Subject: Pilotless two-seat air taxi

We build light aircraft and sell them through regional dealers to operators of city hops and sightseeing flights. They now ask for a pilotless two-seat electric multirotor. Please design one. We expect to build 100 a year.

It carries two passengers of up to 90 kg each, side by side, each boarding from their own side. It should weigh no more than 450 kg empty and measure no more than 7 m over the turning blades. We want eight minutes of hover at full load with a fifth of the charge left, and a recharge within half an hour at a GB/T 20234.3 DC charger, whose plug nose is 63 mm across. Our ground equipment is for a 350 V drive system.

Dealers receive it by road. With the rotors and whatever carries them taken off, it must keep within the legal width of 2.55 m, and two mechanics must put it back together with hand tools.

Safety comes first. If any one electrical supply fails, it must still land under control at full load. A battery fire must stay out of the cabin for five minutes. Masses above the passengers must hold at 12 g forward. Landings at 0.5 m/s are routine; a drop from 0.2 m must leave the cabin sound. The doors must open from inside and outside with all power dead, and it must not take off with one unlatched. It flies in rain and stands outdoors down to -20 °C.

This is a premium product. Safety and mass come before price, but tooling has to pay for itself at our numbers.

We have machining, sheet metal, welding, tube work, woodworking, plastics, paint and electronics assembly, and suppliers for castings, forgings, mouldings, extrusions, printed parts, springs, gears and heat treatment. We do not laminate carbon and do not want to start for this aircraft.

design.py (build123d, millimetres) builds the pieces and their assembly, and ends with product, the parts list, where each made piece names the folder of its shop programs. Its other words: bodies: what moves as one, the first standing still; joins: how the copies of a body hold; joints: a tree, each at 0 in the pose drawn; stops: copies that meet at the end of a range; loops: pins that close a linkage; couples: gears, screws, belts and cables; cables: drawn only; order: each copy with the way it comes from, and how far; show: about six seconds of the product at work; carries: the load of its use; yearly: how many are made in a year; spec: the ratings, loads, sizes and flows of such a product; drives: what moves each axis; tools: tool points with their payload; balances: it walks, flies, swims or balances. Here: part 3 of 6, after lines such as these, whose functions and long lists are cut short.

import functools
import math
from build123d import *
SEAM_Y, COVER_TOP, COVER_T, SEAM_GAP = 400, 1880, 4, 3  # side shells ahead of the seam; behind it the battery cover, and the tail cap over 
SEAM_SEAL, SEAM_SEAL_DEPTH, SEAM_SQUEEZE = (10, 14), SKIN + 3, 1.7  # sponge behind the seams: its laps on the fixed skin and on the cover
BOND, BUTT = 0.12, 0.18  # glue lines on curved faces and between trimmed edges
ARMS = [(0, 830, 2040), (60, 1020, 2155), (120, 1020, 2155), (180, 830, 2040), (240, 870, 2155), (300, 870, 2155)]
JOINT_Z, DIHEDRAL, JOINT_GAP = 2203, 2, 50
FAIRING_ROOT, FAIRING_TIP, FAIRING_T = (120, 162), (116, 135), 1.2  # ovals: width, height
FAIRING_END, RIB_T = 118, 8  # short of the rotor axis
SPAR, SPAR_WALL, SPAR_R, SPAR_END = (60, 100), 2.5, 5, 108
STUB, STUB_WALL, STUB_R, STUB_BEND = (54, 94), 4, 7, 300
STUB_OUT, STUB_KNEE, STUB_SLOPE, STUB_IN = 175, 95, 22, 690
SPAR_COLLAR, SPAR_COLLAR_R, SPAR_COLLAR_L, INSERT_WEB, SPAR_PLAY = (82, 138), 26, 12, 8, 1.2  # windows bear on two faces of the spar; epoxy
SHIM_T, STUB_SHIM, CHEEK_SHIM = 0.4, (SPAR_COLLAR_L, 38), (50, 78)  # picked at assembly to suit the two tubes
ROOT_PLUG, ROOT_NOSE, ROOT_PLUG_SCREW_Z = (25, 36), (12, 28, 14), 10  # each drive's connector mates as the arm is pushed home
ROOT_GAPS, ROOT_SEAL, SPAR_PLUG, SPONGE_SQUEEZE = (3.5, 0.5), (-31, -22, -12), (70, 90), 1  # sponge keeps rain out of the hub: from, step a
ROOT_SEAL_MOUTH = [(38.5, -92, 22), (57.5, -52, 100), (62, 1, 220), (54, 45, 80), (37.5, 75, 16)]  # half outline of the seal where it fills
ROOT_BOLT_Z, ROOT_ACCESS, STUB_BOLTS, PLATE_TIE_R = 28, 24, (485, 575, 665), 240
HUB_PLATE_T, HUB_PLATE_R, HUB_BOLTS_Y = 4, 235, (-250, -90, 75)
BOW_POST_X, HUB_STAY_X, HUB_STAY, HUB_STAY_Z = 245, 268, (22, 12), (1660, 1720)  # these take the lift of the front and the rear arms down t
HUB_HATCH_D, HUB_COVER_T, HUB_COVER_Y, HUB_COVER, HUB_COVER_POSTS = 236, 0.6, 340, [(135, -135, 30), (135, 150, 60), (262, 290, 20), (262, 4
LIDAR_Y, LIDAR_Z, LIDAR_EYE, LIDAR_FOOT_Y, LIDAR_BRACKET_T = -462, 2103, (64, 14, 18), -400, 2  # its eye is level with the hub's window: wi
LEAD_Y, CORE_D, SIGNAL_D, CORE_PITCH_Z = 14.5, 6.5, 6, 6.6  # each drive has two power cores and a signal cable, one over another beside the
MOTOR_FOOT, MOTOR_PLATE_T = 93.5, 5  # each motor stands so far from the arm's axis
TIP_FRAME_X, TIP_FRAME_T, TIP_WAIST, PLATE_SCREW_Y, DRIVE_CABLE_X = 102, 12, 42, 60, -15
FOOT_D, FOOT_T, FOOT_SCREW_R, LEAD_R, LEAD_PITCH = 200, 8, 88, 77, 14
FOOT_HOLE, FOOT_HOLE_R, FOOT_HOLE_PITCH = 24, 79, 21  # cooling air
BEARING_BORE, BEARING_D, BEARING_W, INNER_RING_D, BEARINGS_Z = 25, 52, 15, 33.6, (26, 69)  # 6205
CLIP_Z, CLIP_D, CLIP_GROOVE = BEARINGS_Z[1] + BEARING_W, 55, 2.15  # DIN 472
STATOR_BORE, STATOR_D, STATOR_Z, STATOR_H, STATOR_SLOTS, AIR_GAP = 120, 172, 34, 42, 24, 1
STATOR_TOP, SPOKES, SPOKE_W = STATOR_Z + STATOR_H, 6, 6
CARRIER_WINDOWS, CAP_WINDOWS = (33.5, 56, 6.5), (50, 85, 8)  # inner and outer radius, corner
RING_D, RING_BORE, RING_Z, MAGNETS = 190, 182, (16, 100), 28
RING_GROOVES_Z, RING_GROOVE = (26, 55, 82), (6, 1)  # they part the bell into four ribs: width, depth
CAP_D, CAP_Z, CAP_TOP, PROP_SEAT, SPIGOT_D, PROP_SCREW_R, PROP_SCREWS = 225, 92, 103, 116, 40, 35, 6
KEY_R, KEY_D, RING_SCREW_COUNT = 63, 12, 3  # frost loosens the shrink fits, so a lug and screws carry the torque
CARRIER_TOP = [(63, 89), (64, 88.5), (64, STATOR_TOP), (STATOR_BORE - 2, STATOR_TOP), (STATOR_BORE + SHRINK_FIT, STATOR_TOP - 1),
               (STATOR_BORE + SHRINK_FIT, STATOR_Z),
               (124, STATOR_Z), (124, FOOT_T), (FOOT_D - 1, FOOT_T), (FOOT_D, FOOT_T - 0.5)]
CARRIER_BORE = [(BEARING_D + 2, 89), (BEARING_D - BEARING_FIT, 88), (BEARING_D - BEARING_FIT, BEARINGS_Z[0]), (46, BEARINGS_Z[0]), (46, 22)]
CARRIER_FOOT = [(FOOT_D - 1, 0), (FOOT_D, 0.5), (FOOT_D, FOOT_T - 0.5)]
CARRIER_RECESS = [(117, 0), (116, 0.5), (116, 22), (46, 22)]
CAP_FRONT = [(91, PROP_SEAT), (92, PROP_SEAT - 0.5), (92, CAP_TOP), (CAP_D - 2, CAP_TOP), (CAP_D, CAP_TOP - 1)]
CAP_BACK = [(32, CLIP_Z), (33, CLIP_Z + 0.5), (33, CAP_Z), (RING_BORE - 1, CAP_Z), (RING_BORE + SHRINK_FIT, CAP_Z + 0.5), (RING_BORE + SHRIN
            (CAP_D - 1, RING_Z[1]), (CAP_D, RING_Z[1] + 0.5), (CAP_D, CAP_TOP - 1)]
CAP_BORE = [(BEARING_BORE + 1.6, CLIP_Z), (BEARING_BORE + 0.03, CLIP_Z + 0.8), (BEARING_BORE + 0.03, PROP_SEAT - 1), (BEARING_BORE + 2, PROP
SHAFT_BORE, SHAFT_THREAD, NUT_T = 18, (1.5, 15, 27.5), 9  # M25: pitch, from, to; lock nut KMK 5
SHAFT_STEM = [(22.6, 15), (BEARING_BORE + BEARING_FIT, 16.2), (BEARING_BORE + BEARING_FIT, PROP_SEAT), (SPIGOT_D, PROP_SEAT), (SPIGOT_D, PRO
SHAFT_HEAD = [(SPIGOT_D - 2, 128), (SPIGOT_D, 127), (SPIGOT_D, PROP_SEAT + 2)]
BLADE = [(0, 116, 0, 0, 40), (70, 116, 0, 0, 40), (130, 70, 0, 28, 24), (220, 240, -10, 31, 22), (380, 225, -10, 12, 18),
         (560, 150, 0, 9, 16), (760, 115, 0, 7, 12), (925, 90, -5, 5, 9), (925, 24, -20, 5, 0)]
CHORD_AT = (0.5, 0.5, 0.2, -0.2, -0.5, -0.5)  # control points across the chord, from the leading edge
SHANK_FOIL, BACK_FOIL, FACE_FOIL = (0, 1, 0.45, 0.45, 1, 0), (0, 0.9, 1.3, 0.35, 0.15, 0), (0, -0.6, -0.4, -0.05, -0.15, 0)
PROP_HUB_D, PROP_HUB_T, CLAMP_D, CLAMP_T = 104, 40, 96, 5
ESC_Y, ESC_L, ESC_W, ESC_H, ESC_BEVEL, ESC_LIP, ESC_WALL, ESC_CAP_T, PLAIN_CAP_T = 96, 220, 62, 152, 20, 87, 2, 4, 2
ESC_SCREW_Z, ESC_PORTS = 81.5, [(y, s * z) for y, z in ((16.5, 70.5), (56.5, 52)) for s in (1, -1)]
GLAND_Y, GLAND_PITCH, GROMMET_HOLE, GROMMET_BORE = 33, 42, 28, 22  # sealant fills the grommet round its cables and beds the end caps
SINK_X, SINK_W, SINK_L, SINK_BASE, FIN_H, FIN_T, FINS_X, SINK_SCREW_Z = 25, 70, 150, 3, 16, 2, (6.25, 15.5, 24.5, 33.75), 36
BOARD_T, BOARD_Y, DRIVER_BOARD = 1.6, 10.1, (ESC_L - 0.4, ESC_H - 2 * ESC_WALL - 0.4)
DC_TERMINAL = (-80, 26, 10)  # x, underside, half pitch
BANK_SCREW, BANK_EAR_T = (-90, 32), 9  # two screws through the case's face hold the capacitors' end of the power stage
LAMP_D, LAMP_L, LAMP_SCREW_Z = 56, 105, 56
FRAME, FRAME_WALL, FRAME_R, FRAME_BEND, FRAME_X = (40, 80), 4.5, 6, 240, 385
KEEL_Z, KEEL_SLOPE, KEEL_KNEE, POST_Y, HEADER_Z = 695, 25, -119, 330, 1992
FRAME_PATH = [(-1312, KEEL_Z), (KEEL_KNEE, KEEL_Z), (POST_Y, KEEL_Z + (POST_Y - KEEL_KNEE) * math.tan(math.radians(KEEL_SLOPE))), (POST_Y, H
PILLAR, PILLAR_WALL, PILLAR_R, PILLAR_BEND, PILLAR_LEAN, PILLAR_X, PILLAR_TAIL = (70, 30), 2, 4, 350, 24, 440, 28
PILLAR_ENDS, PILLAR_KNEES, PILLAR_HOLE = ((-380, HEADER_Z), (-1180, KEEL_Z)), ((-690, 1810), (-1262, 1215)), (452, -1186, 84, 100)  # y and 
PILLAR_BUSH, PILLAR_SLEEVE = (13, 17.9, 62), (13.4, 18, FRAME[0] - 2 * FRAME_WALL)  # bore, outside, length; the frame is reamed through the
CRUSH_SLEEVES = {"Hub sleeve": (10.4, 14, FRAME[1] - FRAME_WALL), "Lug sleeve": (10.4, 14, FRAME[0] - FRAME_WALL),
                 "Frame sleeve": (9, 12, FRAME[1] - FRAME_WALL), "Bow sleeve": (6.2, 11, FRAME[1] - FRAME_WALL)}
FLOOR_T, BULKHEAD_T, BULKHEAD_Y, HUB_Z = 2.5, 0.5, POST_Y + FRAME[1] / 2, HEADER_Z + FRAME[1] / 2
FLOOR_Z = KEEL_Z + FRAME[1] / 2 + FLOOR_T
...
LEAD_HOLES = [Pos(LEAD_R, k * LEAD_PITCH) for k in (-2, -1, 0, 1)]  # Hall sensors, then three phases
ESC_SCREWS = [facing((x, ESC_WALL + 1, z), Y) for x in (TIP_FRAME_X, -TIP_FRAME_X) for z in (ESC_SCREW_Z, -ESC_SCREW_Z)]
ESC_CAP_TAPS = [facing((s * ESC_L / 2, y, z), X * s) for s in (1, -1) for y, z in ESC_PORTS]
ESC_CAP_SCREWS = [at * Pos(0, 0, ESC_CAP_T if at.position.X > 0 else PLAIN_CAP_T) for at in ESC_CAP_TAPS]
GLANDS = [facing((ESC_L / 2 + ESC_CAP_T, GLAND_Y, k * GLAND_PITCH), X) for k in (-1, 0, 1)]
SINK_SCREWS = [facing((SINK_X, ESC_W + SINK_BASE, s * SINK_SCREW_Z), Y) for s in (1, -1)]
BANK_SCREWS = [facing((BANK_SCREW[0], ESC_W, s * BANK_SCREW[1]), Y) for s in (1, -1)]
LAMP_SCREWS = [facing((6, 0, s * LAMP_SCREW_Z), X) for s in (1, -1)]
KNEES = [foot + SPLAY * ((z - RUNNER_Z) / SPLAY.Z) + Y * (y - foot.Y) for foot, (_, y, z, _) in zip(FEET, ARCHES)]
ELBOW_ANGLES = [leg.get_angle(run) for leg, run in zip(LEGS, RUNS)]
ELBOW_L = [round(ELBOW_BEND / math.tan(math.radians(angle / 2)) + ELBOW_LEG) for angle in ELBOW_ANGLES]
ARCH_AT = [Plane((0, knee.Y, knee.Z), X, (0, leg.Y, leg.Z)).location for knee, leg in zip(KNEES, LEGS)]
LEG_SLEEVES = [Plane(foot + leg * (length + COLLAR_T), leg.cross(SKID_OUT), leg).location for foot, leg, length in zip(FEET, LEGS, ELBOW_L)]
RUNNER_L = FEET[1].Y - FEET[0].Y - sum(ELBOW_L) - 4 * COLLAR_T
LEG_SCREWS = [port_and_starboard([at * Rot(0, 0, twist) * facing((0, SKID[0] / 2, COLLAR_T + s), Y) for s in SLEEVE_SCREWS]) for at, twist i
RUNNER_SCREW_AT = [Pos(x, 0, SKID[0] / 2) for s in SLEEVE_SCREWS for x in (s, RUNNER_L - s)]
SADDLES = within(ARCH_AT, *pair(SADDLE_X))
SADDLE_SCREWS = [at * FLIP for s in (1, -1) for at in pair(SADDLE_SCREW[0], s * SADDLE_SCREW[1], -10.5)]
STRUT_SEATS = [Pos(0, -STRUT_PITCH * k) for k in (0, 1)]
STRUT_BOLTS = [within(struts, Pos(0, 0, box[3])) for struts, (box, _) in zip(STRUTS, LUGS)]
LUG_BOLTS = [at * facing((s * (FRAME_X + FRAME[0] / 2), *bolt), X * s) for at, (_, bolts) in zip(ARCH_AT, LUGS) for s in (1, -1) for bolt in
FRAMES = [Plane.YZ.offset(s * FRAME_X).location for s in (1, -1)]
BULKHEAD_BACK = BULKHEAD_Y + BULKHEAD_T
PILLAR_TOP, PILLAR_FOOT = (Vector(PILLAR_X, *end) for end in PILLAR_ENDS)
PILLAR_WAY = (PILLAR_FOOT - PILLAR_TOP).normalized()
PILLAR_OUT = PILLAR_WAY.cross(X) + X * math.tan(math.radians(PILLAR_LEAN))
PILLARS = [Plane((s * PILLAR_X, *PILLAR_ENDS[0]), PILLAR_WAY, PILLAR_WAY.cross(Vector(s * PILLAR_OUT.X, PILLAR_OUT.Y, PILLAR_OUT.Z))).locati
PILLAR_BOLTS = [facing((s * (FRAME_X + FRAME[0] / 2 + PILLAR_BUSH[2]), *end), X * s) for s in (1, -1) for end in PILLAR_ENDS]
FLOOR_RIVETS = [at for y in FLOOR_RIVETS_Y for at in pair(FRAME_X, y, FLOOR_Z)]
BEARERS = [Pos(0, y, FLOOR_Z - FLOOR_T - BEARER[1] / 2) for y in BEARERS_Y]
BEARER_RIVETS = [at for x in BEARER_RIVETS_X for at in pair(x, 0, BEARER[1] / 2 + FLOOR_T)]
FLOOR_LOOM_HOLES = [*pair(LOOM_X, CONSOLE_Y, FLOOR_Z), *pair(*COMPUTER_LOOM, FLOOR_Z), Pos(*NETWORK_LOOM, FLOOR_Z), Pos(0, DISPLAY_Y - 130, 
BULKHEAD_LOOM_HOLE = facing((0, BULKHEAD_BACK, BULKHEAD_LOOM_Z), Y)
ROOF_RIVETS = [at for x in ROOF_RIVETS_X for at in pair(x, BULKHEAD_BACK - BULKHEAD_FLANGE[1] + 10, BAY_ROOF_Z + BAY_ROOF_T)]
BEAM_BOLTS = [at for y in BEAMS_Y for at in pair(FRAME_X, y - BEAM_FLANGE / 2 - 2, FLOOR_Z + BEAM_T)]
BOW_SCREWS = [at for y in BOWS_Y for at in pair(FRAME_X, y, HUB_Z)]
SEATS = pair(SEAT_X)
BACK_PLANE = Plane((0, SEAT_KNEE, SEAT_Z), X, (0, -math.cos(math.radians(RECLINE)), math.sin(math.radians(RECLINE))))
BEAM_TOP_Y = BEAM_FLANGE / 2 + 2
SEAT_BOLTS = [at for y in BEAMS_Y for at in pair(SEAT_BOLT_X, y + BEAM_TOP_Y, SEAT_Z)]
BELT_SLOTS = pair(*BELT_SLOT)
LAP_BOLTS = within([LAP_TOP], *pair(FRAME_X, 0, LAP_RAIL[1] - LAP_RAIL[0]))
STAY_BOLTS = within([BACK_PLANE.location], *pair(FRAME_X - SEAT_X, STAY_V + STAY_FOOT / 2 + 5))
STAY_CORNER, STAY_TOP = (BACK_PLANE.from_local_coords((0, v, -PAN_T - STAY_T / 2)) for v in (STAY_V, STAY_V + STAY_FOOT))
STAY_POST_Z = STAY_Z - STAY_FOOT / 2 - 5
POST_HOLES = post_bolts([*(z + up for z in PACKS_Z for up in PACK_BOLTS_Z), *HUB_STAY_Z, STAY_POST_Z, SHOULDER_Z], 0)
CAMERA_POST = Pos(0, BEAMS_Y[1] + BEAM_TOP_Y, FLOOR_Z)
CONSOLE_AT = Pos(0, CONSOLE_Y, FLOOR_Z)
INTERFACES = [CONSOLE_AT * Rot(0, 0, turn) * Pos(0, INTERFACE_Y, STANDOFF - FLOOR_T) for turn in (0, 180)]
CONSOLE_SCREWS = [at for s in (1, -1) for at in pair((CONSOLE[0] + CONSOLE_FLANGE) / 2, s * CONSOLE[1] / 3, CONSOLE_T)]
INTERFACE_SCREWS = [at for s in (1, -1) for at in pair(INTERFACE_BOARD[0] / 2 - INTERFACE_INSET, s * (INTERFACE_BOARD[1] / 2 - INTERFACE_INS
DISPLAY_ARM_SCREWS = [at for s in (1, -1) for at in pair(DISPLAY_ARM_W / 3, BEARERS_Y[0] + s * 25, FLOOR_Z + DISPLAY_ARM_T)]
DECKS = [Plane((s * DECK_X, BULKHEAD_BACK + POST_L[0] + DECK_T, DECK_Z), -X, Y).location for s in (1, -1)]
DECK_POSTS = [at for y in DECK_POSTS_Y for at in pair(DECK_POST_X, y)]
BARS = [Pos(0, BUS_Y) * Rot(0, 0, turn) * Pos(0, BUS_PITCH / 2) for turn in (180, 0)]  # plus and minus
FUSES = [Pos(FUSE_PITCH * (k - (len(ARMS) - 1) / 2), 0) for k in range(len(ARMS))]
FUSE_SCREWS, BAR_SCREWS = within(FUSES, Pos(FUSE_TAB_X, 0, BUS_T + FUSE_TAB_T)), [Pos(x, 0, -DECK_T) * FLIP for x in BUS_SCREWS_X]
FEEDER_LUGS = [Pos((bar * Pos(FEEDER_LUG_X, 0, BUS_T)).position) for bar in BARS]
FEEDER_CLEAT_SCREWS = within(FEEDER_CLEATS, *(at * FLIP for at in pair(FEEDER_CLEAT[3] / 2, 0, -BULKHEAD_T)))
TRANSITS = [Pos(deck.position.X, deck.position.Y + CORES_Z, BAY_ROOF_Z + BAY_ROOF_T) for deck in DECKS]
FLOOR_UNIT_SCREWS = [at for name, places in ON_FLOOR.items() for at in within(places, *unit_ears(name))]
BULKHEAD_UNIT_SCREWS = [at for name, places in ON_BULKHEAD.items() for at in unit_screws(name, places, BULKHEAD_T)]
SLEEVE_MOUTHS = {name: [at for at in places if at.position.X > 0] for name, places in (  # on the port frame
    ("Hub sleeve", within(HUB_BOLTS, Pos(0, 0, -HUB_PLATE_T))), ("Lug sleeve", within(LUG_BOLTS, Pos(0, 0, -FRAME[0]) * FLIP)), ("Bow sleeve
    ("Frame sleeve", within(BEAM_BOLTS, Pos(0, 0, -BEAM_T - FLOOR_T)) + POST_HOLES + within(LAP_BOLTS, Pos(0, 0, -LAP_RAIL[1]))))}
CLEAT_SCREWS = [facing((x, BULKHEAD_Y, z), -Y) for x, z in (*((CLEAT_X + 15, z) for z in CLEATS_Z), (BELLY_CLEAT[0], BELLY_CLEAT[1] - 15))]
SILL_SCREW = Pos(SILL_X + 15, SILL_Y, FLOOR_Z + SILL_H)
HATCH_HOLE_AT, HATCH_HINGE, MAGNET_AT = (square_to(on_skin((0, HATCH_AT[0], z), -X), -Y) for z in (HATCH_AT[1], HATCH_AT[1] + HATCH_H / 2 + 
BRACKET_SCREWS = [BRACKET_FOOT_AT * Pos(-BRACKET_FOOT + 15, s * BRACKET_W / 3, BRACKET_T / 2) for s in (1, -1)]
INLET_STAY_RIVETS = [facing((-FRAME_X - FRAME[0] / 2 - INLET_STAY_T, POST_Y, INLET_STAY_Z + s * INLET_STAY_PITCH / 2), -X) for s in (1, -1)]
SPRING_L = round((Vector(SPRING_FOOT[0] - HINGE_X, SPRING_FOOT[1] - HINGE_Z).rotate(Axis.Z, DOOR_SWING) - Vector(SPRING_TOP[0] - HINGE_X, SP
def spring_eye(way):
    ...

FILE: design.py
def make_gas_spring_tube():
    with BuildPart() as tube:
        with Locations(facing((SPRING_END, 0, 0), X)):
            Cylinder(SPRING_TUBE[0] / 2, SPRING_TUBE[1], align=FOOT)
        fillet(tube.edges().filter_by(GeomType.CIRCLE), 2)
        drill([facing((SPRING_END + SPRING_TUBE[1], 0, 0), X)], SPRING_ROD + 0.2, SPRING_GUIDE + 1)
        drill([facing((SPRING_END + SPRING_TUBE[1] - SPRING_GUIDE, 0, 0), X)], PISTON[0] + 0.2, SPRING_STROKE + PISTON[1], 0)
        add(spring_eye(1))
    return tube.part


def make_gas_spring_rod():
    """Its piston meets the tube's guide when the door is open."""
    piston = SPRING_END + SPRING_TUBE[1] - SPRING_GUIDE - SPRING_L
    with BuildPart() as rod:
        with Locations(facing((piston, 0, 0), X)):
            Cylinder(SPRING_ROD / 2, -piston - SPRING_END, align=FOOT)
            Cylinder(PISTON[0] / 2, PISTON[1], align=HEAD)
        add(spring_eye(-1))
    return rod.part


# ================================================================ cabin frame
def make_cabin_frame():
    port = lambda places: seen_from(FRAMES[0], [at for at in places if at.position.X > 0])
    with BuildPart() as frame:
        add(bent_tube(FRAME_PATH, box_section(FRAME[1], FRAME[0], FRAME_WALL, FRAME_R), FRAME_BEND))
        drill(port(FLOOR_RIVETS), RIVET_HOLE, 10)
        drill(port(BEAM_BOLTS + POST_HOLES + LAP_BOLTS), CLEAR[8], FRAME[1] + 10)
        drill(port(BOW_SCREWS), CLEAR[6], FRAME[1] + 10)
        drill(port(HUB_BOLTS + LUG_BOLTS), CLEAR[10], FRAME[1] + 10)
        drill(port(within(PILLAR_BOLTS, Pos(0, 0, -PILLAR_BUSH[2]))), FITTED[12][0], FRAME[0] + 1)
        drill(seen_from(FRAMES[1], INLET_STAY_RIVETS), RIVET_HOLE, 10)
        for name, mouths in SLEEVE_MOUTHS.items():
            drill(port(mouths), CRUSH_SLEEVES[name][1] + 0.5, 2 * FRAME_WALL)
    return frame.part


def pillar_path():
    """Its corners in its own plane; it runs on a little past each bolt."""
    knees = [Vector(PILLAR_X, *knee) - PILLAR_TOP for knee in PILLAR_KNEES]
    top, first, second, foot = Vector(), *(Vector(p.dot(PILLAR_WAY), p.dot(PILLAR_OUT) * PILLAR_OUT.length) for p in knees), X * (PILLAR_FOOT - PILLAR_TOP).length
    return [tuple(p)[:2] for p in (top + (top - first).normalized() * PILLAR_TAIL, first, second, foot + (foot - second).normalized() * PILLAR_TAIL)]


def make_pillar(k):
    with BuildPart() as pillar:
        add(bent_tube(pillar_path(), box_section(*PILLAR, PILLAR_WALL, PILLAR_R), PILLAR_BEND))
        drill(seen_from(PILLARS[k], PILLAR_BOLTS[2 * k:2 * k + 2]), PILLAR_BUSH[1] + 0.1, PILLAR_BUSH[2])
    return pillar.part


def make_floor():
    with BuildPart() as floor:
        extrude(Plane.XY.offset(FLOOR_Z) * outline(both_sides(FLOOR)), FLOOR_T, -Z)
        drill(FLOOR_RIVETS + within(BEARERS, *BEARER_RIVETS), RIVET_HOLE, 10)
        drill(BEAM_BOLTS, CLEAR[8], 10)
        drill([CAMERA_POST], CLEAR[6], 10)
        drill(port_and_starboard([SILL_SCREW]), CLEAR[5], 20)
        drill(FLOOR_UNIT_SCREWS, CLINCH_NUT[4][0], 10)
        drill(DISPLAY_ARM_SCREWS + within([CONSOLE_AT], *CONSOLE_SCREWS), CLINCH_NUT[5][0], 10)
        drill(within(INTERFACES, *INTERFACE_SCREWS), STANDOFF_D, 20)
        with BuildSketch(Plane.XY.offset(FLOOR_Z)):
            for x, width in FLOOR_WINDOWS:
                with Locations((x, FLOOR_WINDOW_Y)):
                    RectangleRounded(width, FLOOR_WINDOW_L, 30)
            with Locations(*pair(*PILLAR_HOLE[:2])):
                RectangleRounded(*PILLAR_HOLE[2:], 12)
        extrude(amount=-FLOOR_T, mode=Mode.SUBTRACT)
        drill([Pos(at.position.X, at.position.Y - 4, FLOOR_Z) for at in STRUT_BOLTS[0]], 32, 10)
        drill(FLOOR_LOOM_HOLES, LOOM_HOLE, 10)
    return floor.part


def make_floor_bearer():
    with BuildPart() as bearer:
        extrude(Plane.YZ * box_section(*BEARER, BEARER_WALL, BEARER_R), BEARER_L / 2, both=True)
        drill(BEARER_RIVETS, RIVET_HOLE, 10)
    return bearer.part


def skin_line(points, depth):
    """A line at a depth under the skin, from pairs of a point inside the pod and a way out."""
    hits = [(on_skin(point, way), Vector(way)) for point, way in points]
    return [at.position - way * (depth / at.z_axis.direction.dot(way)) for at, way in hits]


def make_bulkhead():
    """The fire wall. It follows the skin all round, and its flange carries the bay's roof."""
    y, top, (width, flange), t = BULKHEAD_BACK, BAY_ROOF_Z - 3 * BULKHEAD_T, BULKHEAD_FLANGE, BULKHEAD_T
    rays = [((0, y, 1300), (math.sin(a), 0, -math.cos(a))) for a in map(math.radians, range(0, 90, 6))] + [((0, y, z), X) for z in (*range(1300, 1850, 70), 1850, 1875, top)]
    edge = [(p.X, p.Z) for p in skin_line(rays, BULKHEAD_EDGE)]
    with BuildPart() as bulkhead:
        with BuildSketch(Plane.XZ.offset(-BULKHEAD_Y)):
            with BuildLine():
                Spline(edge)
                Polyline(edge[-1], (0, top), edge[0])
            make_face()
            with Locations((SADDLE_X, KNEES[1].Z + 50)):
                SlotOverall(160, STRUT_D + 2, rotation=90, mode=Mode.SUBTRACT)
            mirror(about=Plane.YZ)
        extrude(amount=-t)
        extrude(Plane.YZ * band([(y - t / 2, top - 10), (y - t / 2, BAY_ROOF_Z - t / 2), (y - flange, BAY_ROOF_Z - t / 2)], t, t), width / 2, both=True)
        drill(POST_HOLES, CLEAR[8], 1, 10)
        drill(BULKHEAD_UNIT_SCREWS + FEEDER_CLEAT_SCREWS + port_and_starboard(CLEAT_SCREWS), CLEAR[4], 10)
        drill(within([HATCH_HOLE_AT], *BRACKET_SCREWS), CLEAR[5], 10)
        drill([BULKHEAD_LOOM_HOLE], LOOM_HOLE, 10)
        drill(within(DECKS, *DECK_POSTS), CLEAR[5], 2 * POST_L[0])
        drill(ROOF_RIVETS, RIVET_HOLE, 5)
    return bulkhead.part


def make_bulkhead_seal():
    """Silicone sponge round the bulkhead's edge and the rear struts; it is drawn free, and the shells squeeze it."""
    width, outer, inner = BULKHEAD_SEAL
    struts = lambda d: [at * Solid.make_cylinder(d / 2, 160) for at in SADDLES[2:]]
    with BuildPart() as seal:
        zone = span(-900, 900, BULKHEAD_Y - width, BULKHEAD_Y, 0, BAY_ROOF_Z) + struts(STRUT_D + 2 * width)
        add(pod_layer(outer, inner) & ((zone & span(-900, 900, 0, BULKHEAD_Y, 0, 3000)) - struts(STRUT_D)))
    return moulded(seal.part)


def make_bay_roof():
    """It shuts the battery bay off from the hub and the cabin, and backs the tail cap's seal."""
    y, z = BULKHEAD_BACK - BULKHEAD_FLANGE[1], BAY_ROOF_Z
    rays = [((0, y, z), X), *(((0, SEAM_Y, z), (math.cos(a), math.sin(a), 0)) for a in map(math.radians, range(0, 91, 6)))]
    edge = [(p.X, p.Y) for p in skin_line(rays, SEAM_SEAL_DEPTH - 1)]
    with BuildPart() as roof:
        with BuildSketch(Plane.XY.offset(z)):
            with BuildLine():
                Spline(edge)
                Polyline(edge[-1], (0, y), edge[0])
            make_face()
            with Locations((STAY_NOTCH[0], y)):
                RectangleRounded(STAY_NOTCH[1], 2 * (BULKHEAD_FLANGE[1] + HUB_STAY[1] + 1), 2, mode=Mode.SUBTRACT)
            with Locations(tuple(TRANSITS[0].position)[:2]):
                RectangleRounded(TRANSIT[0] + 0.4, TRANSIT[1] + 0.4, 4, mode=Mode.SUBTRACT)
            mirror(about=Plane.YZ)
        extrude(amount=BAY_ROOF_T)
        drill(ROOF_RIVETS, RIVET_HOLE, 5)
    return roof.part


# ================================================================ skids
def arch_path(k):
    seam = ARCH_AT[k].inverse() * LEG_SLEEVES[k] * Pos(0, 0, COLLAR_T)
    return [(-seam.position.X, seam.position.Z), (-KNEES[k].X, 0), (KNEES[k].X, 0), (seam.position.X, seam.position.Z)]


def make_arch(k):
    with BuildPart() as arch:
        add(bent_tube(arch_path(k), box_section(*SKID, ARCH_WALL, SKID_R), ARCHES[k][3]))
        drill(seen_from(ARCH_AT[k] * Plane.XZ.location, LEG_SCREWS[k]), CLEAR[6], 2 * ARCH_WALL)
    return arch.part


def elbow_path(k):
    return [(ELBOW_L[k], 0), (0, 0), tuple(polar(ELBOW_L[k], ELBOW_ANGLES[k]))[:2]]


def make_elbow(k):
    with BuildPart() as elbow:
        add(bent_tube(elbow_path(k), box_section(*SKID[::-1], ELBOW_WALL, SKID_R), ELBOW_BEND))
    return elbow.part


def make_runner():
    with BuildPart() as runner:
        extrude(Plane.YZ * box_section(*SKID[::-1], RUNNER_WALL, SKID_R), RUNNER_L)
        drill(RUNNER_SCREW_AT, CLEAR[6], 2 * RUNNER_WALL)
    return runner.part


def make_sleeve(twist, wall=ARCH_WALL):
    """A double spigot with a collar; at the legs its ends are turned against each other by the lean of the arch."""
    with BuildPart() as sleeve:
        for end, tube in ((Rot(0, 0, twist), wall), (FLIP, ELBOW_WALL)):
            with BuildSketch(Plane(end)):
                RectangleRounded(SKID[1], SKID[0], SKID_R)
            extrude(amount=COLLAR_T)
            with BuildSketch(Plane(end)):
                RectangleRounded(*(side - 2 * (tube + SLEEVE_PLAY) for side in SKID[::-1]), SKID_R - tube)
            extrude(amount=COLLAR_T + SLEEVE_L)
        chamfer(sleeve.edges().group_by(Axis.Z)[0] + sleeve.edges().group_by(Axis.Z)[-1], 1)
        drill(circle_of(SLEEVE_CORE[1], 2, COLLAR_T + SLEEVE_L, twist / 2), SLEEVE_CORE[0], 3 * SLEEVE_L)
        drill([Rot(0, 0, twist) * facing((0, SKID[0] / 2, COLLAR_T + s), Y) for s in SLEEVE_SCREWS], 6, SKID[0])
    return sleeve.part


def saddle_section():
    """A wedge runs forward from its top, under the second strut."""
    w, h, flange, nose = SKID[1] / 2, SKID[0] / 2, SADDLE_FLANGE + 0.5, -STRUT_PITCH - STRUT_D / 2 - 1
    return outline([(w, h, SKID_R), (w, 0.5, 0.5), (SADDLE_W / 2, 0.5, 1), (SADDLE_W / 2, flange, 3), (w + 7, flange, 2), (w + 7, h + 2, 14), (25, SADDLE_TOP, 8),
                    (nose, SADDLE_TOP, 1), (nose, SADDLE_TOP - 10, 3), (-SADDLE_W / 2, 0.5, 1), (-w, 0.5, 0.5), (-w, h, SKID_R)])


def saddle_cap_section():
    w, h = SKID[1] / 2, SKID[0] / 2
    return outline(both_sides([(w, -h, SKID_R), (w, -0.5, 0.5), (SADDLE_W / 2, -0.5, 1), (SADDLE_W / 2, -10.5, 2), (w + 6, -10.5, 1), (w + 6, -h - 6, SKID_R + 4)]))


def make_saddle():
    with BuildPart() as saddle:
        extrude(Plane.YZ * saddle_section(), SADDLE_L / 2, both=True)
        drill(SADDLE_SCREWS, 8, 2 * SADDLE_TOP)
        drill([STRUT_SEATS[0] * Pos(0, 0, SADDLE_TOP)], 12, SADDLE_TOP)
        tap([STRUT_SEATS[1] * Pos(0, 0, SADDLE_TOP)], 12, 24)
    return saddle.part


def make_saddle_cap():
    with BuildPart() as cap:
        extrude(Plane.YZ * saddle_cap_section(), SADDLE_L / 2, both=True)
        drill(SADDLE_SCREWS, CLEAR[8], 12)
    return cap.part


def make_strut(k):
    with BuildPart() as strut:
        Cylinder(STRUT_D / 2, LUGS[k][0][2] - SADDLE_TOP, align=FOOT)
        Hole(STRUT_BORE / 2)
    return strut.part


def make_skid_lug(k):
    box, bolts = LUGS[k]
    with BuildPart() as lug:
        add(span(-LUG_T / 2, LUG_T / 2, *box))
        drill([facing((LUG_T / 2, *bolt), X) for bolt in bolts], 10, LUG_T + 1)
        drill(within(STRUT_SEATS, Pos(0, 0, box[3])), 13, box[3])
        if k:
            drill([facing((LUG_T / 2, *LUG_HOLE[:2]), X)], LUG_HOLE[2], LUG_T + 1)
    return lug.part


# ================================================================ hub
def make_stub():
    with BuildPart() as stub:
        add(bent_tube(STUB_PATH, box_section(*STUB[::-1], STUB_WALL, STUB_R), STUB_BEND))
        drill(seen_from(Plane.XZ.location, STUB_BOLT_AT), FITTED[12][0], STUB[1] + 10)
        drill(seen_from(Plane.XZ.location, within([Rot(0, -DIHEDRAL, 0)], *ROOT_BOLT_AT)), FITTED[10][0], SPAR[0])
    return stub.part


def make_stub_insert():
    """Its flanges back the stub's flats, and its web stands between the two channels' sockets."""
    (w, h), notch = (side / 2 - STUB_WALL - 0.15 for side in STUB), ROOT_PLUG[1] / 2 + 0.1
    with BuildPart() as insert:
        extrude(Plane.YZ * outline(both_sides([(w, -h, 4), (w, -notch, 0), (INSERT_WEB / 2, -notch, 0), (INSERT_WEB / 2, notch, 0), (w, notch, 0), (w, h, 4)])), SPAR_COLLAR_L / 2, both=True)
    return insert.part


def make_root_socket():
    (length, height), (across, up, deep) = ROOT_PLUG, ROOT_NOSE
    with BuildPart() as socket:
        add(span(STUB_OUT - length, STUB_OUT, INSERT_WEB / 2 + 0.1, STUB[0] / 2 - STUB_WALL - 0.1, -height / 2, height / 2))
        with Locations((STUB_OUT, LEAD_Y - 1, 0)):
            Box(2 * deep, across + 0.4, up + 0.4, mode=Mode.SUBTRACT)
    return socket.part


def make_root_plug():
    (length, height), (across, up, deep), face = ROOT_PLUG, ROOT_NOSE, STUB_OUT + 1
    with BuildPart() as plug:
        add(span(face, face + length, INSERT_WEB / 2, SPAR[0] / 2 - SPAR_WALL, -height / 2, height / 2))
        with Locations((face, LEAD_Y - 1, 0)):
            Box(2 * deep, across, up)
        chamfer(plug.edges().group_by(Axis.X)[0], 2.5)
        drill(within(ROOT_PLUG_SCREWS, Pos(0, 0, -SPAR_WALL)), 4, 10)
    return plug.part


def star_arm(azimuth, joint):
    return [(*tuple(polar(joint - STUB_BOLTS[0] + 28, azimuth) + polar(s * 36, azimuth + 90))[:2], 20) for s in (-1, 1)]


def make_hub_top_plate():
    with BuildPart() as plate:
        star = [c for azimuth, joint, _ in ARMS for c in (*star_arm(azimuth, joint), (*tuple(polar(HUB_PLATE_R, azimuth + 30))[:2], 80))]
        extrude(Plane.XY.offset(HUB_TOP) * outline(star), HUB_PLATE_T, -Z)
        drill([Pos(0, 0, HUB_TOP)], 200, 10)
        drill(PLATE_BOLTS, FITTED[12][0], 10)
        drill(HUB_SCREWS[2:], 12, 1, STUB[1] + 10)  # for the key
        drill(unit_screws("Aerial", AERIALS, HUB_PLATE_T), CLEAR[4], 10)
    return plate.part


def make_hub_base_plate():
    top, edge = HUB_Z + HUB_PLATE_T, FRAME_X + 27
    half = [(55, -434, 15), (70, -385, 20), (230, -385, 60), (edge, -345, 20), (edge, 100, 20), (HUB_PLATE_R, 135, 100), *star_arm(*ARMS[1][:2]), (30, HUB_PLATE_R, 30)]
    with BuildPart() as plate:
        extrude(Plane.XY.offset(top) * outline(both_sides(half)), HUB_PLATE_T, -Z)
        drill([Pos(0, 0, top)], HUB_HATCH_D, 10)
        drill(pair(280, -170, top), 150, 10)
        drill(PLATE_BOLTS, FITTED[12][0], STUB[1] + 20)
        drill(HUB_BOLTS, CLEAR[10], 10)
        drill(BOW_SCREWS, 14, 1, 10)
        drill(HUB_SCREWS, CLEAR[6], 10)
        drill(COVER_POSTS, CLEAR[5], 10)
        drill(LIDAR_FOOT_SCREWS, 4, 10)
        drill(HUB_UNIT_SCREWS, CLEAR[4], 10)
    return plate.part


def make_hub_stay():
    """It ties the hub's base plate, beside a rear stub, to a post of the cabin frame."""
    with BuildPart() as stay:
        extrude(Plane.XZ * band([(FRAME_X, HUB_STAY_Z[0] - 16), (FRAME_X, HUB_STAY_Z[1] + 30), (HUB_STAY_X, HUB_Z - 45), (HUB_STAY_X, HUB_Z)], HUB_STAY[0], 30), HUB_STAY[1] / 2, both=True)
        drill(seen_from(Pos(0, HUB_STAY_Y, 0), HUB_STAY_BOLTS[:2]), CLEAR[8], HUB_STAY[1] + 1)
        tap([Pos(HUB_STAY_X, 0, HUB_Z)], 6, 14)
    return stay.part


def make_hub_cover():
    z = HUB_Z - POST_L[1] - HUB_COVER_T / 2
    with BuildPart() as cover:
        extrude(Plane.YZ * band([(HUB_COVER[0][1], z), (HUB_COVER_Y, z), (HUB_COVER_Y, BAY_ROOF_Z + 5)], HUB_COVER_T, 2 * HUB_COVER_T), 300, both=True)
        add(prism(Plane.XY.offset(BAY_ROOF_Z), outline(both_sides(HUB_COVER))), mode=Mode.INTERSECT)
        drill(within(COVER_POSTS, Pos(0, 0, POST_L[1] + HUB_COVER_T)), CLEAR[5], 2 * HUB_COVER_T)
    return cover.part


def make_lidar_bracket():
    (width, depth, *_), t = UNITS["Lidar"], LIDAR_BRACKET_T
    foot, shelf, web = HUB_Z + HUB_PLATE_T + t / 2, LIDAR_Z - t / 2, LIDAR_Y + depth / 2 + 3 * t
    with BuildPart() as bracket:
        extrude(Plane.YZ * band([(LIDAR_FOOT_Y + 12, foot), (web, foot), (web, shelf), (LIDAR_Y - depth / 2, shelf)], t, t), width / 2, both=True)
        drill(LIDAR_FOOT_SCREWS + unit_screws("Lidar", LIDAR, t), CLEAR[4], t + 1)
    return bracket.part


def make_bus_cover():
    """A hood over a deck's live parts; the feeders come in below, and the cores leave above."""
    x, top, t = DECK_W / 2, POST_L[1], BUS_COVER_T
    with BuildPart() as cover:
        add(span(-x, x, BUS_COVER_FOOT, DECK_EDGES[1], 0.5, top + t))
        fillet(cover.edges().filter_by(Axis.Z), 2 * t)
        add(span(t - x, x - t, BUS_COVER_FOOT + t, DECK_EDGES[1] - t, 0, top), mode=Mode.SUBTRACT)
        with Locations(*pair(FEEDER_LUG_X, BUS_COVER_FOOT)):
            Box(FEEDER_D + 2, 4 * t, BUS_T + FEEDER_LUG[1] + 2, align=FOOT, mode=Mode.SUBTRACT)
        with Locations((0, DECK_EDGES[1])):
            Box(len(ARMS) * FUSE_PITCH - 20, 4 * t, FUSE_BODY[3] - 2, align=FOOT, mode=Mode.SUBTRACT)
        drill(within(DECK_POSTS, Pos(0, 0, top + t)), CLEAR[5], t + 1)
    return cover.part

def make_bus_deck():
    with BuildPart() as deck:
        with BuildSketch():
            with Locations((0, sum(DECK_EDGES) / 2)):
                RectangleRounded(DECK_W, DECK_EDGES[1] - DECK_EDGES[0], 4)
        extrude(amount=-DECK_T)
        drill(DECK_POSTS + within(BARS, *FUSE_SCREWS), CLEAR[5], 20)
        drill(within(BARS, *BAR_SCREWS), CLEAR[4], 10)
        drill(FEEDER_LUGS, CLINCH_NUT[6][1] + 1, 20)
    return deck.part


def make_bus_bar():
    with BuildPart() as bar:
        with BuildSketch():
            with Locations(((BUS[0] + BUS[1]) / 2, 0)):
                RectangleRounded(BUS[1] - BUS[0], BUS[2], 4)
        extrude(amount=BUS_T)
        drill(FUSE_SCREWS, 5, 10)
        drill(BAR_SCREWS, 4, 20)
        drill([Pos(FEEDER_LUG_X, 0, BUS_T)], CLINCH_NUT[6][0], 10)
    return bar.part


def make_drive_fuse():
    """It hangs on its two tabs, clear of the deck; the longer reaches over the minus bar in a sleeve."""
    (width, low, high, height), tabs = FUSE_BODY, within(BARS, Pos(FUSE_TAB_X, 0, BUS_T + FUSE_TAB_T))
    with BuildPart() as fuse:
        add(span(-width / 2, width / 2, low, high, 1, height))
        fillet(fuse.edges().filter_by(Axis.Y).group_by(Axis.Z)[-1], 3)
        for x, y, z in (at.position for at in tabs):
            add(span(x - 6, x + 6, y - 6, y + BUS[2] / 2 + 2, BUS_T, z))
        add(span(-FUSE_TAB_X - 7, 7 - FUSE_TAB_X, tabs[0].position.Y + BUS[2] / 2, low, BUS_T + 1, height / 2))
        drill(tabs, CLEAR[5], FUSE_TAB_T + 1)
    return fuse.part


def make_feeder_lug():
    palm, barrel, length = FEEDER_LUG
    with BuildPart() as lug:
        add(span(-BUS[2] / 2, BUS[2] / 2, -BUS[2] + 4, BUS[2] / 2, 0, palm))
        fillet(lug.edges().filter_by(Axis.Z), 5)
        with Locations(facing((0, -length, barrel / 2), Y)):
            Cylinder(barrel / 2 - 0.2, length - BUS[2] / 2 - 2, align=FOOT)
        drill([Pos(0, 0, palm)], CLEAR[6], palm + 1)
    return lug.part


def make_feeder_cleat():
    """Foot and cap in one."""
    width, depth, height, pitch = FEEDER_CLEAT
    with BuildPart() as cleat:
        Box(width, depth, height, align=FOOT)
        fillet(cleat.edges().filter_by(Axis.Y).group_by(Axis.Z)[-1], 6)
        drill([facing((0, depth / 2, POST_L[0] + DECK_T + BUS_T + FEEDER_LUG[1] / 2), Y)], FEEDER_D, depth + 1)
        drill([at * FLIP for at in pair(pitch / 2)], 4, 11)
    return cleat.part


def make_cable_transit():
    length, width, height = TRANSIT
    with BuildPart() as transit:
        for grow, amount in ((10, height), (0, -4)):
            with BuildSketch():
                RectangleRounded(length + grow, width + grow, 4)
            extrude(amount=amount)
        drill(within(FUSES, *(Pos(0, s * CORE_PITCH_Z, height) for s in (1, -1))), CORE_D, 2 * height)
    return transit.part


# ================================================================ arms
def make_spar(reach):
    with BuildPart() as spar:
        extrude(Plane.YZ.offset(-JOINT_GAP / 2) * box_section(*SPAR, SPAR_WALL, SPAR_R), JOINT_GAP / 2 + reach + SPAR_END)
        drill(ROOT_BOLT_AT, FITTED[10][0], SPAR[0] + 1)
        drill(within([HERE, FLIP], *ROOT_PLUG_SCREWS), CLEAR[4], 2 * SPAR_WALL)
        drill(within([Pos(reach, 0, 0)], *SPAR_EXITS), GROMMET_HOLE, 2 * SPAR_WALL)
        drill([facing((reach + s * TIP_FRAME_X, SPAR[0] / 2, 0), Y) for s in (1, -1)], 6.2, 2 * SPAR_WALL)
    return spar.part


def oval(size, inset=0):
    with BuildSketch(mode=Mode.PRIVATE) as sketch:
        Ellipse(size[1] / 2 - inset, size[0] / 2 - inset, rotation=90)
    return sketch.sketch


def half_fairing(x0, x1, root, tip):
    with BuildPart(mode=Mode.PRIVATE) as half:
        for inset, mode in ((0, Mode.ADD), (FAIRING_T, Mode.SUBTRACT)):
            loft([Plane.YZ.offset(x0) * oval(root, inset).face(), Plane.YZ.offset(x1) * oval(tip, inset).face()], mode=mode)
        split(bisect_by=Plane.XZ.offset(-BUTT / 2), keep=Keep.BOTTOM)
    return half.part


def make_arm_fairing(reach):
    return moulded(half_fairing(JOINT_GAP / 2, reach - FAIRING_END, FAIRING_ROOT, FAIRING_TIP), 0.03)


def make_root_cover():
    """A spanner reaches the root bolts through it."""
    with BuildPart() as cover:
        add(half_fairing(ROOT_GAPS[0] - JOINT_GAP / 2, JOINT_GAP / 2 - ROOT_GAPS[1], FAIRING_ROOT, FAIRING_ROOT))
        drill(ROOT_BOLT_AT, ROOT_ACCESS, 1, SPAR[0])
    return cover.part


def spar_hole():
    """Its floor and the peg's side locate on the spar; the other two sides leave room for the tube's tolerance."""
    y, z = (side / 2 + 0.1 for side in SPAR)
    return outline([(u, v, SPAR_R) for u, v in ((y, -z), (y, SPAR[1] + SPAR_PLAY - z), (y - SPAR[0] - SPAR_PLAY, SPAR[1] + SPAR_PLAY - z), (y - SPAR[0] - SPAR_PLAY, -z))])


def make_spar_collar():
    with BuildPart() as collar:
        with BuildSketch(Plane.YZ):
            RectangleRounded(*SPAR_COLLAR, SPAR_COLLAR_R)
            add(spar_hole(), mode=Mode.SUBTRACT)
        extrude(amount=SPAR_COLLAR_L / 2, both=True)
    return collar.part


def make_rib(size):
    with BuildPart() as rib:
        with BuildSketch(Plane.YZ):
            add(oval(size, FAIRING_T + 0.08))
            add(spar_hole(), mode=Mode.SUBTRACT)
        extrude(amount=RIB_T / 2, both=True)
    return rib.part


def make_root_seal():
    """Two layers: one fills the mouth of the hub's socket, the other the root cover. It is drawn free."""
    with BuildPart() as seal:
        for shape, start, end in zip((outline(both_sides(ROOT_SEAL_MOUTH)), oval(FAIRING_ROOT, FAIRING_T - SPONGE_SQUEEZE)), ROOT_SEAL, ROOT_SEAL[1:]):
            with BuildSketch(Plane.YZ.offset(start)):
                add(shape)
                RectangleRounded(*SPAR, SPAR_R, mode=Mode.SUBTRACT)
            extrude(amount=end - start)
    return seal.part


def make_spar_plug():
    with BuildPart() as plug:
        with BuildSketch(Plane.YZ.offset(SPAR_PLUG[0])):
            RectangleRounded(*(side - 2 * (SPAR_WALL - SPONGE_SQUEEZE) for side in SPAR), SPAR_R)
        extrude(amount=SPAR_PLUG[1] - SPAR_PLUG[0])
    return plug.part


def make_shim(size, holes=()):
    with BuildPart() as shim:
        with BuildSketch():
            RectangleRounded(*size, 3)
        extrude(amount=SHIM_T)
        drill(holes, FITTED[10][0] + 1, 1)
    return shim.part


def make_cheek_shim():
    return make_shim(CHEEK_SHIM, [Pos(0, s * ROOT_BOLT_Z) for s in (1, -1)])


def make_tip_frame():
    top = MOTOR_FOOT - MOTOR_PLATE_T
    quarter = [(TIP_WAIST, 28, 20), (ESC_Y, ESC_SCREW_Z - 8, 3), (ESC_Y, top, 1), (PLATE_SCREW_Y - 12, top, 2), (PLATE_SCREW_Y - 22, SPAR[1] / 2 + 12, 8)]
    with BuildPart() as frame:
        with BuildSketch(Plane.YZ):
            add(outline(both_sides([(u, -v, r) for u, v, r in quarter[::-1]] + quarter)))
            add(spar_hole(), mode=Mode.SUBTRACT)
        extrude(amount=TIP_FRAME_T / 2, both=True)
        tap([Pos(0, s * PLATE_SCREW_Y, 0) * side * Pos(0, 0, top) for s in (1, -1) for side in (HERE, FLIP)], 6, 16)
        tap([facing((0, s * ESC_Y, z), Y * s) for s in (1, -1) for z in (ESC_SCREW_Z, -ESC_SCREW_Z)], 5, 14)
        drill([facing((0, TIP_WAIST, 0), Y)], 6, 14)
        drill(LAMP_SCREWS, 4, TIP_FRAME_T + 1)
    return frame.part


def make_motor_plate():
    with BuildPart() as plate:
        with BuildSketch(Plane.XY.offset(-MOTOR_PLATE_T)):
            RectangleRounded(2 * TIP_FRAME_X + 20, 2 * PLATE_SCREW_Y + 24, 10)
            Circle(ESC_Y)
            Circle(58, mode=Mode.SUBTRACT)
            with Locations((LEAD_R + 2, -LEAD_PITCH / 2)):
                RectangleRounded(18, 4 * LEAD_PITCH, 6, mode=Mode.SUBTRACT)
        extrude(amount=MOTOR_PLATE_T)
        drill(FOOT_SCREWS + PLATE_SCREWS, CLEAR[6], 10)
        drill(FOOT_HOLES, FOOT_HOLE, 10)
    return plate.part


def make_position_lamp():
    with BuildPart() as lamp:
        with BuildSketch(Plane.YZ):
            SlotOverall(2 * LAMP_SCREW_Z + 14, 28, rotation=90)
        extrude(amount=6)
        with Locations(facing((0, 0, 0), X)):
            Cylinder(9, LAMP_L - LAMP_D / 2, align=FOOT)
        with Locations(facing((LAMP_L - LAMP_D / 2, 0, 0), X)):
            Sphere(LAMP_D / 2)
        drill(LAMP_SCREWS, CLEAR[4], 7)
    return lamp.part


# ================================================================ motors
def make_stator_carrier():
    with BuildPart() as carrier:
        revolve(turned(CARRIER_TOP + CARRIER_FOOT[::-1] + CARRIER_RECESS + CARRIER_BORE[::-1]), Axis.Z)
        with Locations((0, 0, CLIP_Z)):
            Cylinder(CLIP_D / 2, CLIP_GROOVE, align=FOOT, mode=Mode.SUBTRACT)
        extrude(spoked(*CARRIER_WINDOWS), STATOR_TOP, Z, mode=Mode.SUBTRACT)
        drill([Pos(-KEY_R, 0, STATOR_TOP)], KEY_D, STATOR_H)
        drill(FOOT_SCREWS, 6, MOTOR_PLATE_T + FOOT_T + 1)
        drill(within(LEAD_HOLES, Pos(0, 0, FOOT_T)), 9, FOOT_T + 1)
        drill(within(FOOT_HOLES, Pos(0, 0, FOOT_T)), FOOT_HOLE, FOOT_T + 1)
    return carrier.part


def make_stator():
    with BuildPart() as stator:
        with BuildSketch(Plane.XY.offset(STATOR_Z)):
            Circle(STATOR_D / 2)
            Circle(STATOR_BORE / 2, mode=Mode.SUBTRACT)
            with Locations((-KEY_R, 0)):
                Circle(KEY_D / 2 - 0.05)
            with PolarLocations(STATOR_D / 2, STATOR_SLOTS, 180 / STATOR_SLOTS):
                Rectangle(36, 2.5, mode=Mode.SUBTRACT)
        extrude(amount=STATOR_H)
        with BuildSketch(Plane((68, 0, STATOR_Z + STATOR_H / 2), Z, X)):
            SlotOverall(STATOR_H + 24, 14)
        coil = extrude(amount=15, mode=Mode.PRIVATE)
        with PolarLocations(0, STATOR_SLOTS):
            add(coil)
    return stator.part


def make_magnet_ring():
    with BuildPart() as ring:
        revolve(turned([(RING_BORE, RING_Z[0]), (RING_D - 1, RING_Z[0]), (RING_D, RING_Z[0] + 0.5), (RING_D, RING_Z[1]), (RING_BORE, RING_Z[1])]), Axis.Z)
        with BuildSketch(Plane.XZ):
            with Locations(*[(RING_D / 2, z) for z in RING_GROOVES_Z]):
                Rectangle(2 * RING_GROOVE[1], RING_GROOVE[0])
        revolve(axis=Axis.Z, mode=Mode.SUBTRACT)
        with BuildSketch(Plane.XY.offset(STATOR_Z)):
            with PolarLocations(STATOR_D / 2 + AIR_GAP + 2.5, MAGNETS):
                Rectangle(5, 16)
        extrude(amount=STATOR_H)
        drill(RING_SCREWS, CLEAR[4], RING_D - RING_BORE)
    return ring.part


def make_rotor_cap():
    with BuildPart() as cap:
        revolve(turned(CAP_FRONT + CAP_BACK[::-1] + CAP_BORE), Axis.Z)
        extrude(spoked(*CAP_WINDOWS), PROP_SEAT, Z, mode=Mode.SUBTRACT)
        drill(circle_of(PROP_SCREW_R, PROP_SCREWS, PROP_SEAT), 8, PROP_SEAT - CAP_Z + 1)
        tap(within(RING_SCREWS, Pos(0, 0, (RING_BORE - RING_D) / 2)), 4, 7.5)
    return cap.part


def make_rotor_shaft():
    with BuildPart() as shaft:
        revolve(turned([(SHAFT_BORE, SHAFT_STEM[0][1]), *SHAFT_STEM, *SHAFT_HEAD[::-1], (SHAFT_BORE, SHAFT_HEAD[0][1])]), Axis.Z)
    return shaft.part


def make_sleeve_ring(bore, outside, length):
    """Spacers, bearing rings and plain sleeves."""
    with BuildPart() as ring:
        Cylinder(outside / 2, length, align=FOOT)
        Hole(bore / 2)
    return ring.part


def make_circlip():
    with BuildPart() as clip:
        with BuildSketch():
            Circle(CLIP_D / 2)
            with Locations((0, -1)):
                Circle(CLIP_D / 2 - 3.7, mode=Mode.SUBTRACT)
            Rectangle(7.6, CLIP_D, align=(Align.CENTER, Align.MAX), mode=Mode.SUBTRACT)
        extrude(amount=2)
    return clip.part


def make_shaft_nut():
    """Its locking screw presses a threaded insert onto the shaft."""
    with BuildPart() as nut:
        revolve(turned([(BEARING_BORE, 0), (32, 0), (38, -1.7), (38, -NUT_T), (BEARING_BORE, -NUT_T)]), Axis.Z)
        with PolarLocations(19, 4):
            Box(4, 5, 3 * NUT_T, mode=Mode.SUBTRACT)
        drill([Rot(0, 0, 45) * facing((19, 0, -NUT_T / 2 - 0.8), X)], 3, 2.5)
    return nut.part


def blade_net(hand, upper):
    """Control points of the back or the face of a blade along +x; hand 1 turns anticlockwise, seen from above."""
    net = []
    for r, chord, sweep_by, angle, t in BLADE:
        foil = (BACK_FOIL if upper else FACE_FOIL) if angle else [h if upper else -h for h in SHANK_FOIL]
        across = [polar(chord * c, angle) for c in CHORD_AT]
        net.append([(r, hand * (p.X + sweep_by), p.Y + t * h) for p, h in zip(across, foil)])
    return net


def make_propeller(hand):
    blade = [Face.make_bezier_surface(blade_net(hand, upper)) for upper in (True, False)]
    with BuildPart() as propeller:
        add(Solid(Shell(blade + [face.rotate(Axis.Z, 180) for face in blade])).fix())
        drill([facing(Z * way * PROP_HUB_T / 2, Z * way) for way in (1, -1)], PROP_HUB_D, 0, PROP_HUB_T)
        drill([Pos(0, 0, PROP_HUB_T / 2)], SPIGOT_D + 0.2, PROP_HUB_T + 1)
        drill(circle_of(PROP_SCREW_R, PROP_SCREWS, PROP_HUB_T / 2), CLEAR[8], PROP_HUB_T + 1)
    return moulded(propeller.part, 0.03)


def make_clamp_plate():
    with BuildPart() as plate:
        Cylinder(CLAMP_D / 2, CLAMP_T, align=FOOT)
        Hole(SPIGOT_D / 2)
        drill(circle_of(PROP_SCREW_R, PROP_SCREWS, CLAMP_T), CLEAR[8], CLAMP_T + 1)
    return plate.part


# ================================================================ motor controllers
def upper_and_lower(half):
    return half + [(u, -v, r) for u, v, r in half[::-1]]


def controller_section():
    h, w, slot = ESC_H / 2, ESC_W - ESC_WALL, BOARD_Y + BOARD_T + 0.15
    top = h - ESC_WALL
    with BuildSketch(mode=Mode.PRIVATE) as sketch:
        add(outline(upper_and_lower([(0, ESC_LIP, 0.5), (ESC_WALL + 1, ESC_LIP, 1), (ESC_WALL + 1, h, 1), (ESC_W - ESC_BEVEL, h, 6), (ESC_W, h - ESC_BEVEL, 6)])))
        add(outline(upper_and_lower([(ESC_WALL, top, 1), (BOARD_Y - 3, top, 0.5), (BOARD_Y - 3, top - 3, 0.5), (BOARD_Y - 0.15, top - 3, 0.5), (BOARD_Y - 0.15, top, 0.4),
                                     (slot, top, 0.4), (slot, top - 8, 1), (21, top - 8, 3), (21, top, 1), (ESC_W - ESC_BEVEL - 1, top, 4), (52, top - 11, 1), (52, 47.5, 3), (w, 47.5, 1)])), mode=Mode.SUBTRACT)
    return sketch.sketch


def make_controller_case():
    with BuildPart() as case:
        extrude(Plane.YZ * controller_section(), ESC_L / 2, both=True)
        drill(ESC_SCREWS, CLEAR[5], ESC_WALL + 2, 0)
        tap(ESC_CAP_TAPS, 4, 12)
        drill(SINK_SCREWS, CLEAR[4], SINK_BASE + ESC_WALL + 1)
        drill(BANK_SCREWS, CLEAR[4], ESC_WALL + 1)
        drill([facing((DRIVE_CABLE_X, 0, 0), -Y)], GROMMET_HOLE, ESC_WALL + 1)
    return case.part


def make_controller_cap(glands):
    with BuildPart() as cap:
        extrude(Plane.YZ * outline(upper_and_lower([(0, ESC_H / 2, 2), (ESC_W - ESC_BEVEL, ESC_H / 2, 6), (ESC_W, ESC_H / 2 - ESC_BEVEL, 6)])), ESC_CAP_T if glands else PLAIN_CAP_T, X)
        drill(within([Pos(-ESC_L / 2, 0, 0)], *ESC_CAP_SCREWS[:4]), CLEAR[4], ESC_CAP_T + 1)
        if glands:
            drill(within([Pos(-ESC_L / 2, 0, 0)], *GLANDS), 16, ESC_CAP_T + 1)
    return cap.part


def sink_section():
    half = [c for x in FINS_X for c in ((x - FIN_T / 2, SINK_BASE, 1), (x - FIN_T / 2, SINK_BASE + FIN_H, 0.8), (x + FIN_T / 2, SINK_BASE + FIN_H, 0.8), (x + FIN_T / 2, SINK_BASE, 1))]
    return outline(both_sides(half[:-1] + [(SINK_W / 2, 0, 0.5)]))


def make_heat_sink():
    with BuildPart() as sink:
        extrude(sink_section(), SINK_L / 2, both=True)
        drill(seen_from(Pos(SINK_X, ESC_W, 0), SINK_SCREWS), CLEAR[4], SINK_BASE + 1)
    return sink.part


def make_power_stage():
    wall = ESC_W - ESC_WALL
    with BuildPart() as stage:
        add([span(SINK_X - 31, SINK_X + 31, wall - 17, wall, -43, 43), span(SINK_X - 90, SINK_X - 31, wall - 30, wall - 1, -40, 40)])
        fillet(stage.edges().filter_by(Axis.Y).group_by(Axis.X)[0], 5)
        add([span(SINK_X + 17, SINK_X + 31, GLAND_Y - 6, wall - 17, k * 28 - 7, k * 28 + 7) for k in (-1, 0, 1)])
        x, y, z = DC_TERMINAL
        add([span(x - 7, SINK_X - 89, y, y + 10, s * z - 6, s * z + 6) for s in (1, -1)])
        add(span(BANK_SCREW[0] - 6, SINK_X - 84, wall - BANK_EAR_T, wall, -BANK_SCREW[1] - 6, BANK_SCREW[1] + 6))
        drill(BANK_SCREWS, 4, ESC_WALL + BANK_EAR_T + 1)
        drill(within(SINK_SCREWS, Pos(0, 0, -SINK_BASE - ESC_WALL)), 4, 13)
    return stage.part


def make_driver_board():
    """A slot from one end lets it slide in past the cables."""
    with BuildPart() as board:
        with BuildSketch():
            Rectangle(*DRIVER_BOARD)
            SlotCenterPoint((-ESC_L / 2, 0), (DRIVE_CABLE_X, 0), GROMMET_BORE, mode=Mode.SUBTRACT)
        extrude(amount=BOARD_T)
    return board.part


def make_cable_gland(thread, flats, height):
    with BuildPart() as gland:
        revolve(turned([(0.62 * thread, -8), (thread, -8), (thread, 0), (0.95 * thread, 0), (0.95 * thread, 5.5), (1.33 * thread, 5.5), (1.33 * thread, height - 5.5),
                        (0.95 * thread, height), (0.62 * thread, height)]), Axis.Z)
        with BuildSketch():
            RegularPolygon(flats / 2, 6, major_radius=False)
            Circle(0.31 * thread, mode=Mode.SUBTRACT)
        extrude(amount=3.5)
    return gland.part


def make_grommet(hole, bore, panel):
    flange = hole + 6
    with BuildPart() as grommet:
        revolve(turned([(bore, 2), (flange, 2), (flange, 0), (hole, 0), (hole, -panel), (hole + 3, -panel), (hole, -panel - 2), (bore, -panel - 2)]), Axis.Z)
    return grommet.part


# ================================================================ seats and cabin
def make_seat_beam():
    low, high = FLOOR_Z + BEAM_T / 2, SEAT_Z - PAN_T - BEAM_T / 2
    with BuildPart() as beam:
        extrude(Plane.YZ * band([(-BEAM_FLANGE, low), (0, low), (0, high), (BEAM_FLANGE, high)], BEAM_T, BEAM_T), BEAM_L / 2, both=True)
        drill([facing((k * BEAM_L / 9, BEAM_T, (low + high) / 2), Y) for k in range(-4, 5)], 76, 2 * BEAM_T)  # the web crushes between them in a hard landing
        drill(seen_from(Pos(0, BEAMS_Y[0], 0), BEAM_BOLTS[:2] + within(SEATS, *SEAT_BOLTS[:2])), CLEAR[8], 10)
        drill([Pos(0, BEAM_TOP_Y, SEAT_Z)], CAMERA_POST_D + 0.3, 10)
        drill(pair(GUARD_EAR[0], BEAM_TOP_Y, SEAT_Z), CLEAR[5], 10)
    return beam.part


def make_seat_pan():
    half, top = BACK[0][0], BACK_PLANE.from_local_coords((0, BACK[-1][1] + 20, -PAN_T / 2))
    knee = SEAT_KNEE + PAN_T / 2 * math.tan(math.radians(45 - RECLINE / 2))
    with BuildPart() as pan:
        extrude(Plane.YZ * band([(SEAT_FRONT - 20, SEAT_Z - PAN_T / 2), (knee, SEAT_Z - PAN_T / 2), (top.Y, top.Z)], PAN_T, 2 * PAN_T), 300, both=True)
        add(prism(Plane.XY.offset(SEAT_Z - 10), outline(both_sides([(half, SEAT_FRONT, 80), (half, 0, 0)])), 60)
            + prism(BACK_PLANE.offset(-10), outline(both_sides([(half, 20, 0), (half, BACK[0][1], 200), *BACK[1:]])), 20), mode=Mode.INTERSECT)
        drill(SEAT_BOLTS + STAY_BOLTS, CLEAR[8], PAN_T + 1)
        drill(within([BACK_PLANE.location], Pos(0, 230), Pos(0, 450), Pos(0, 865)), 190, PAN_T + 1)
        drill([BACK_PLANE.location * Pos(0, 650)], 110, PAN_T + 1)
        with BuildSketch(BACK_PLANE):
            with Locations(*BELT_SLOTS):
                SlotOverall(BELT_W + 10, 8)
        extrude(amount=-PAN_T, mode=Mode.SUBTRACT)
    return pan.part


def make_seat_stay():
    y = POST_Y - FRAME[1] / 2 - STAY_T / 2
    with BuildPart() as stay:
        extrude(Plane.YZ * band([(STAY_TOP.Y, STAY_TOP.Z), (STAY_CORNER.Y, STAY_CORNER.Z), (y, STAY_Z), (y, STAY_Z - STAY_FOOT)], STAY_T, 4), STAY_W / 2, both=True)
        drill([Pos(SEAT_X - FRAME_X, 0, 0) * STAY_BOLTS[0]], CLEAR[8], PAN_T + STAY_T + 1)
        drill([facing((0, y + STAY_T, STAY_POST_Z), Y)], CLEAR[8], 2 * STAY_T)
    return stay.part


def cushion(half, thick, dish, bolster, cores):
    """Self-skinning foam with a bolster round a sunken panel."""
    middle, *grid = cores
    with BuildPart(mode=Mode.PRIVATE) as pad:
        extrude(outline(both_sides(half)), thick, Z, taper=5)
        fillet(pad.edges().group_by(Axis.Z)[-1], 22)
        extrude(Plane.XY.offset(dish) * outline(both_sides(half), bolster), thick - dish + 1, Z, taper=-40, mode=Mode.SUBTRACT)
        with BuildSketch(Plane((0, middle, 0))):
            with GridLocations(CORE_PITCH, CORE_PITCH, *grid):
                RectangleRounded(CORE, CORE, 10)
        extrude(amount=dish - CORE_COVER, taper=3, mode=Mode.SUBTRACT)
    return pad.part


def make_seat_cushion():
    with BuildPart() as pad:
        add(cushion(CUSHION, CUSHION_T, CUSHION_T - 18, BOLSTER - 10, SEAT_CORES))
    return pad.part


def make_back_cushion():
    with BuildPart() as pad:
        add(cushion(BACK, BACK_T, DISH_T, BOLSTER, BACK_CORES))
        with BuildSketch(Plane.XY.offset(DISH_T)):
            with Locations((0, HEADREST[2])):
                RectangleRounded(*HEADREST[:2], 55)
        extrude(amount=BACK_T - DISH_T + 10, taper=15)
        fillet(pad.edges().group_by(Axis.Z)[-1], 8)
        with BuildSketch():
            with Locations(*BELT_SLOTS):
                SlotOverall(BELT_W + 12, 12)
        extrude(amount=DISH_T + 1, taper=-1.5, mode=Mode.SUBTRACT)
    return pad.part
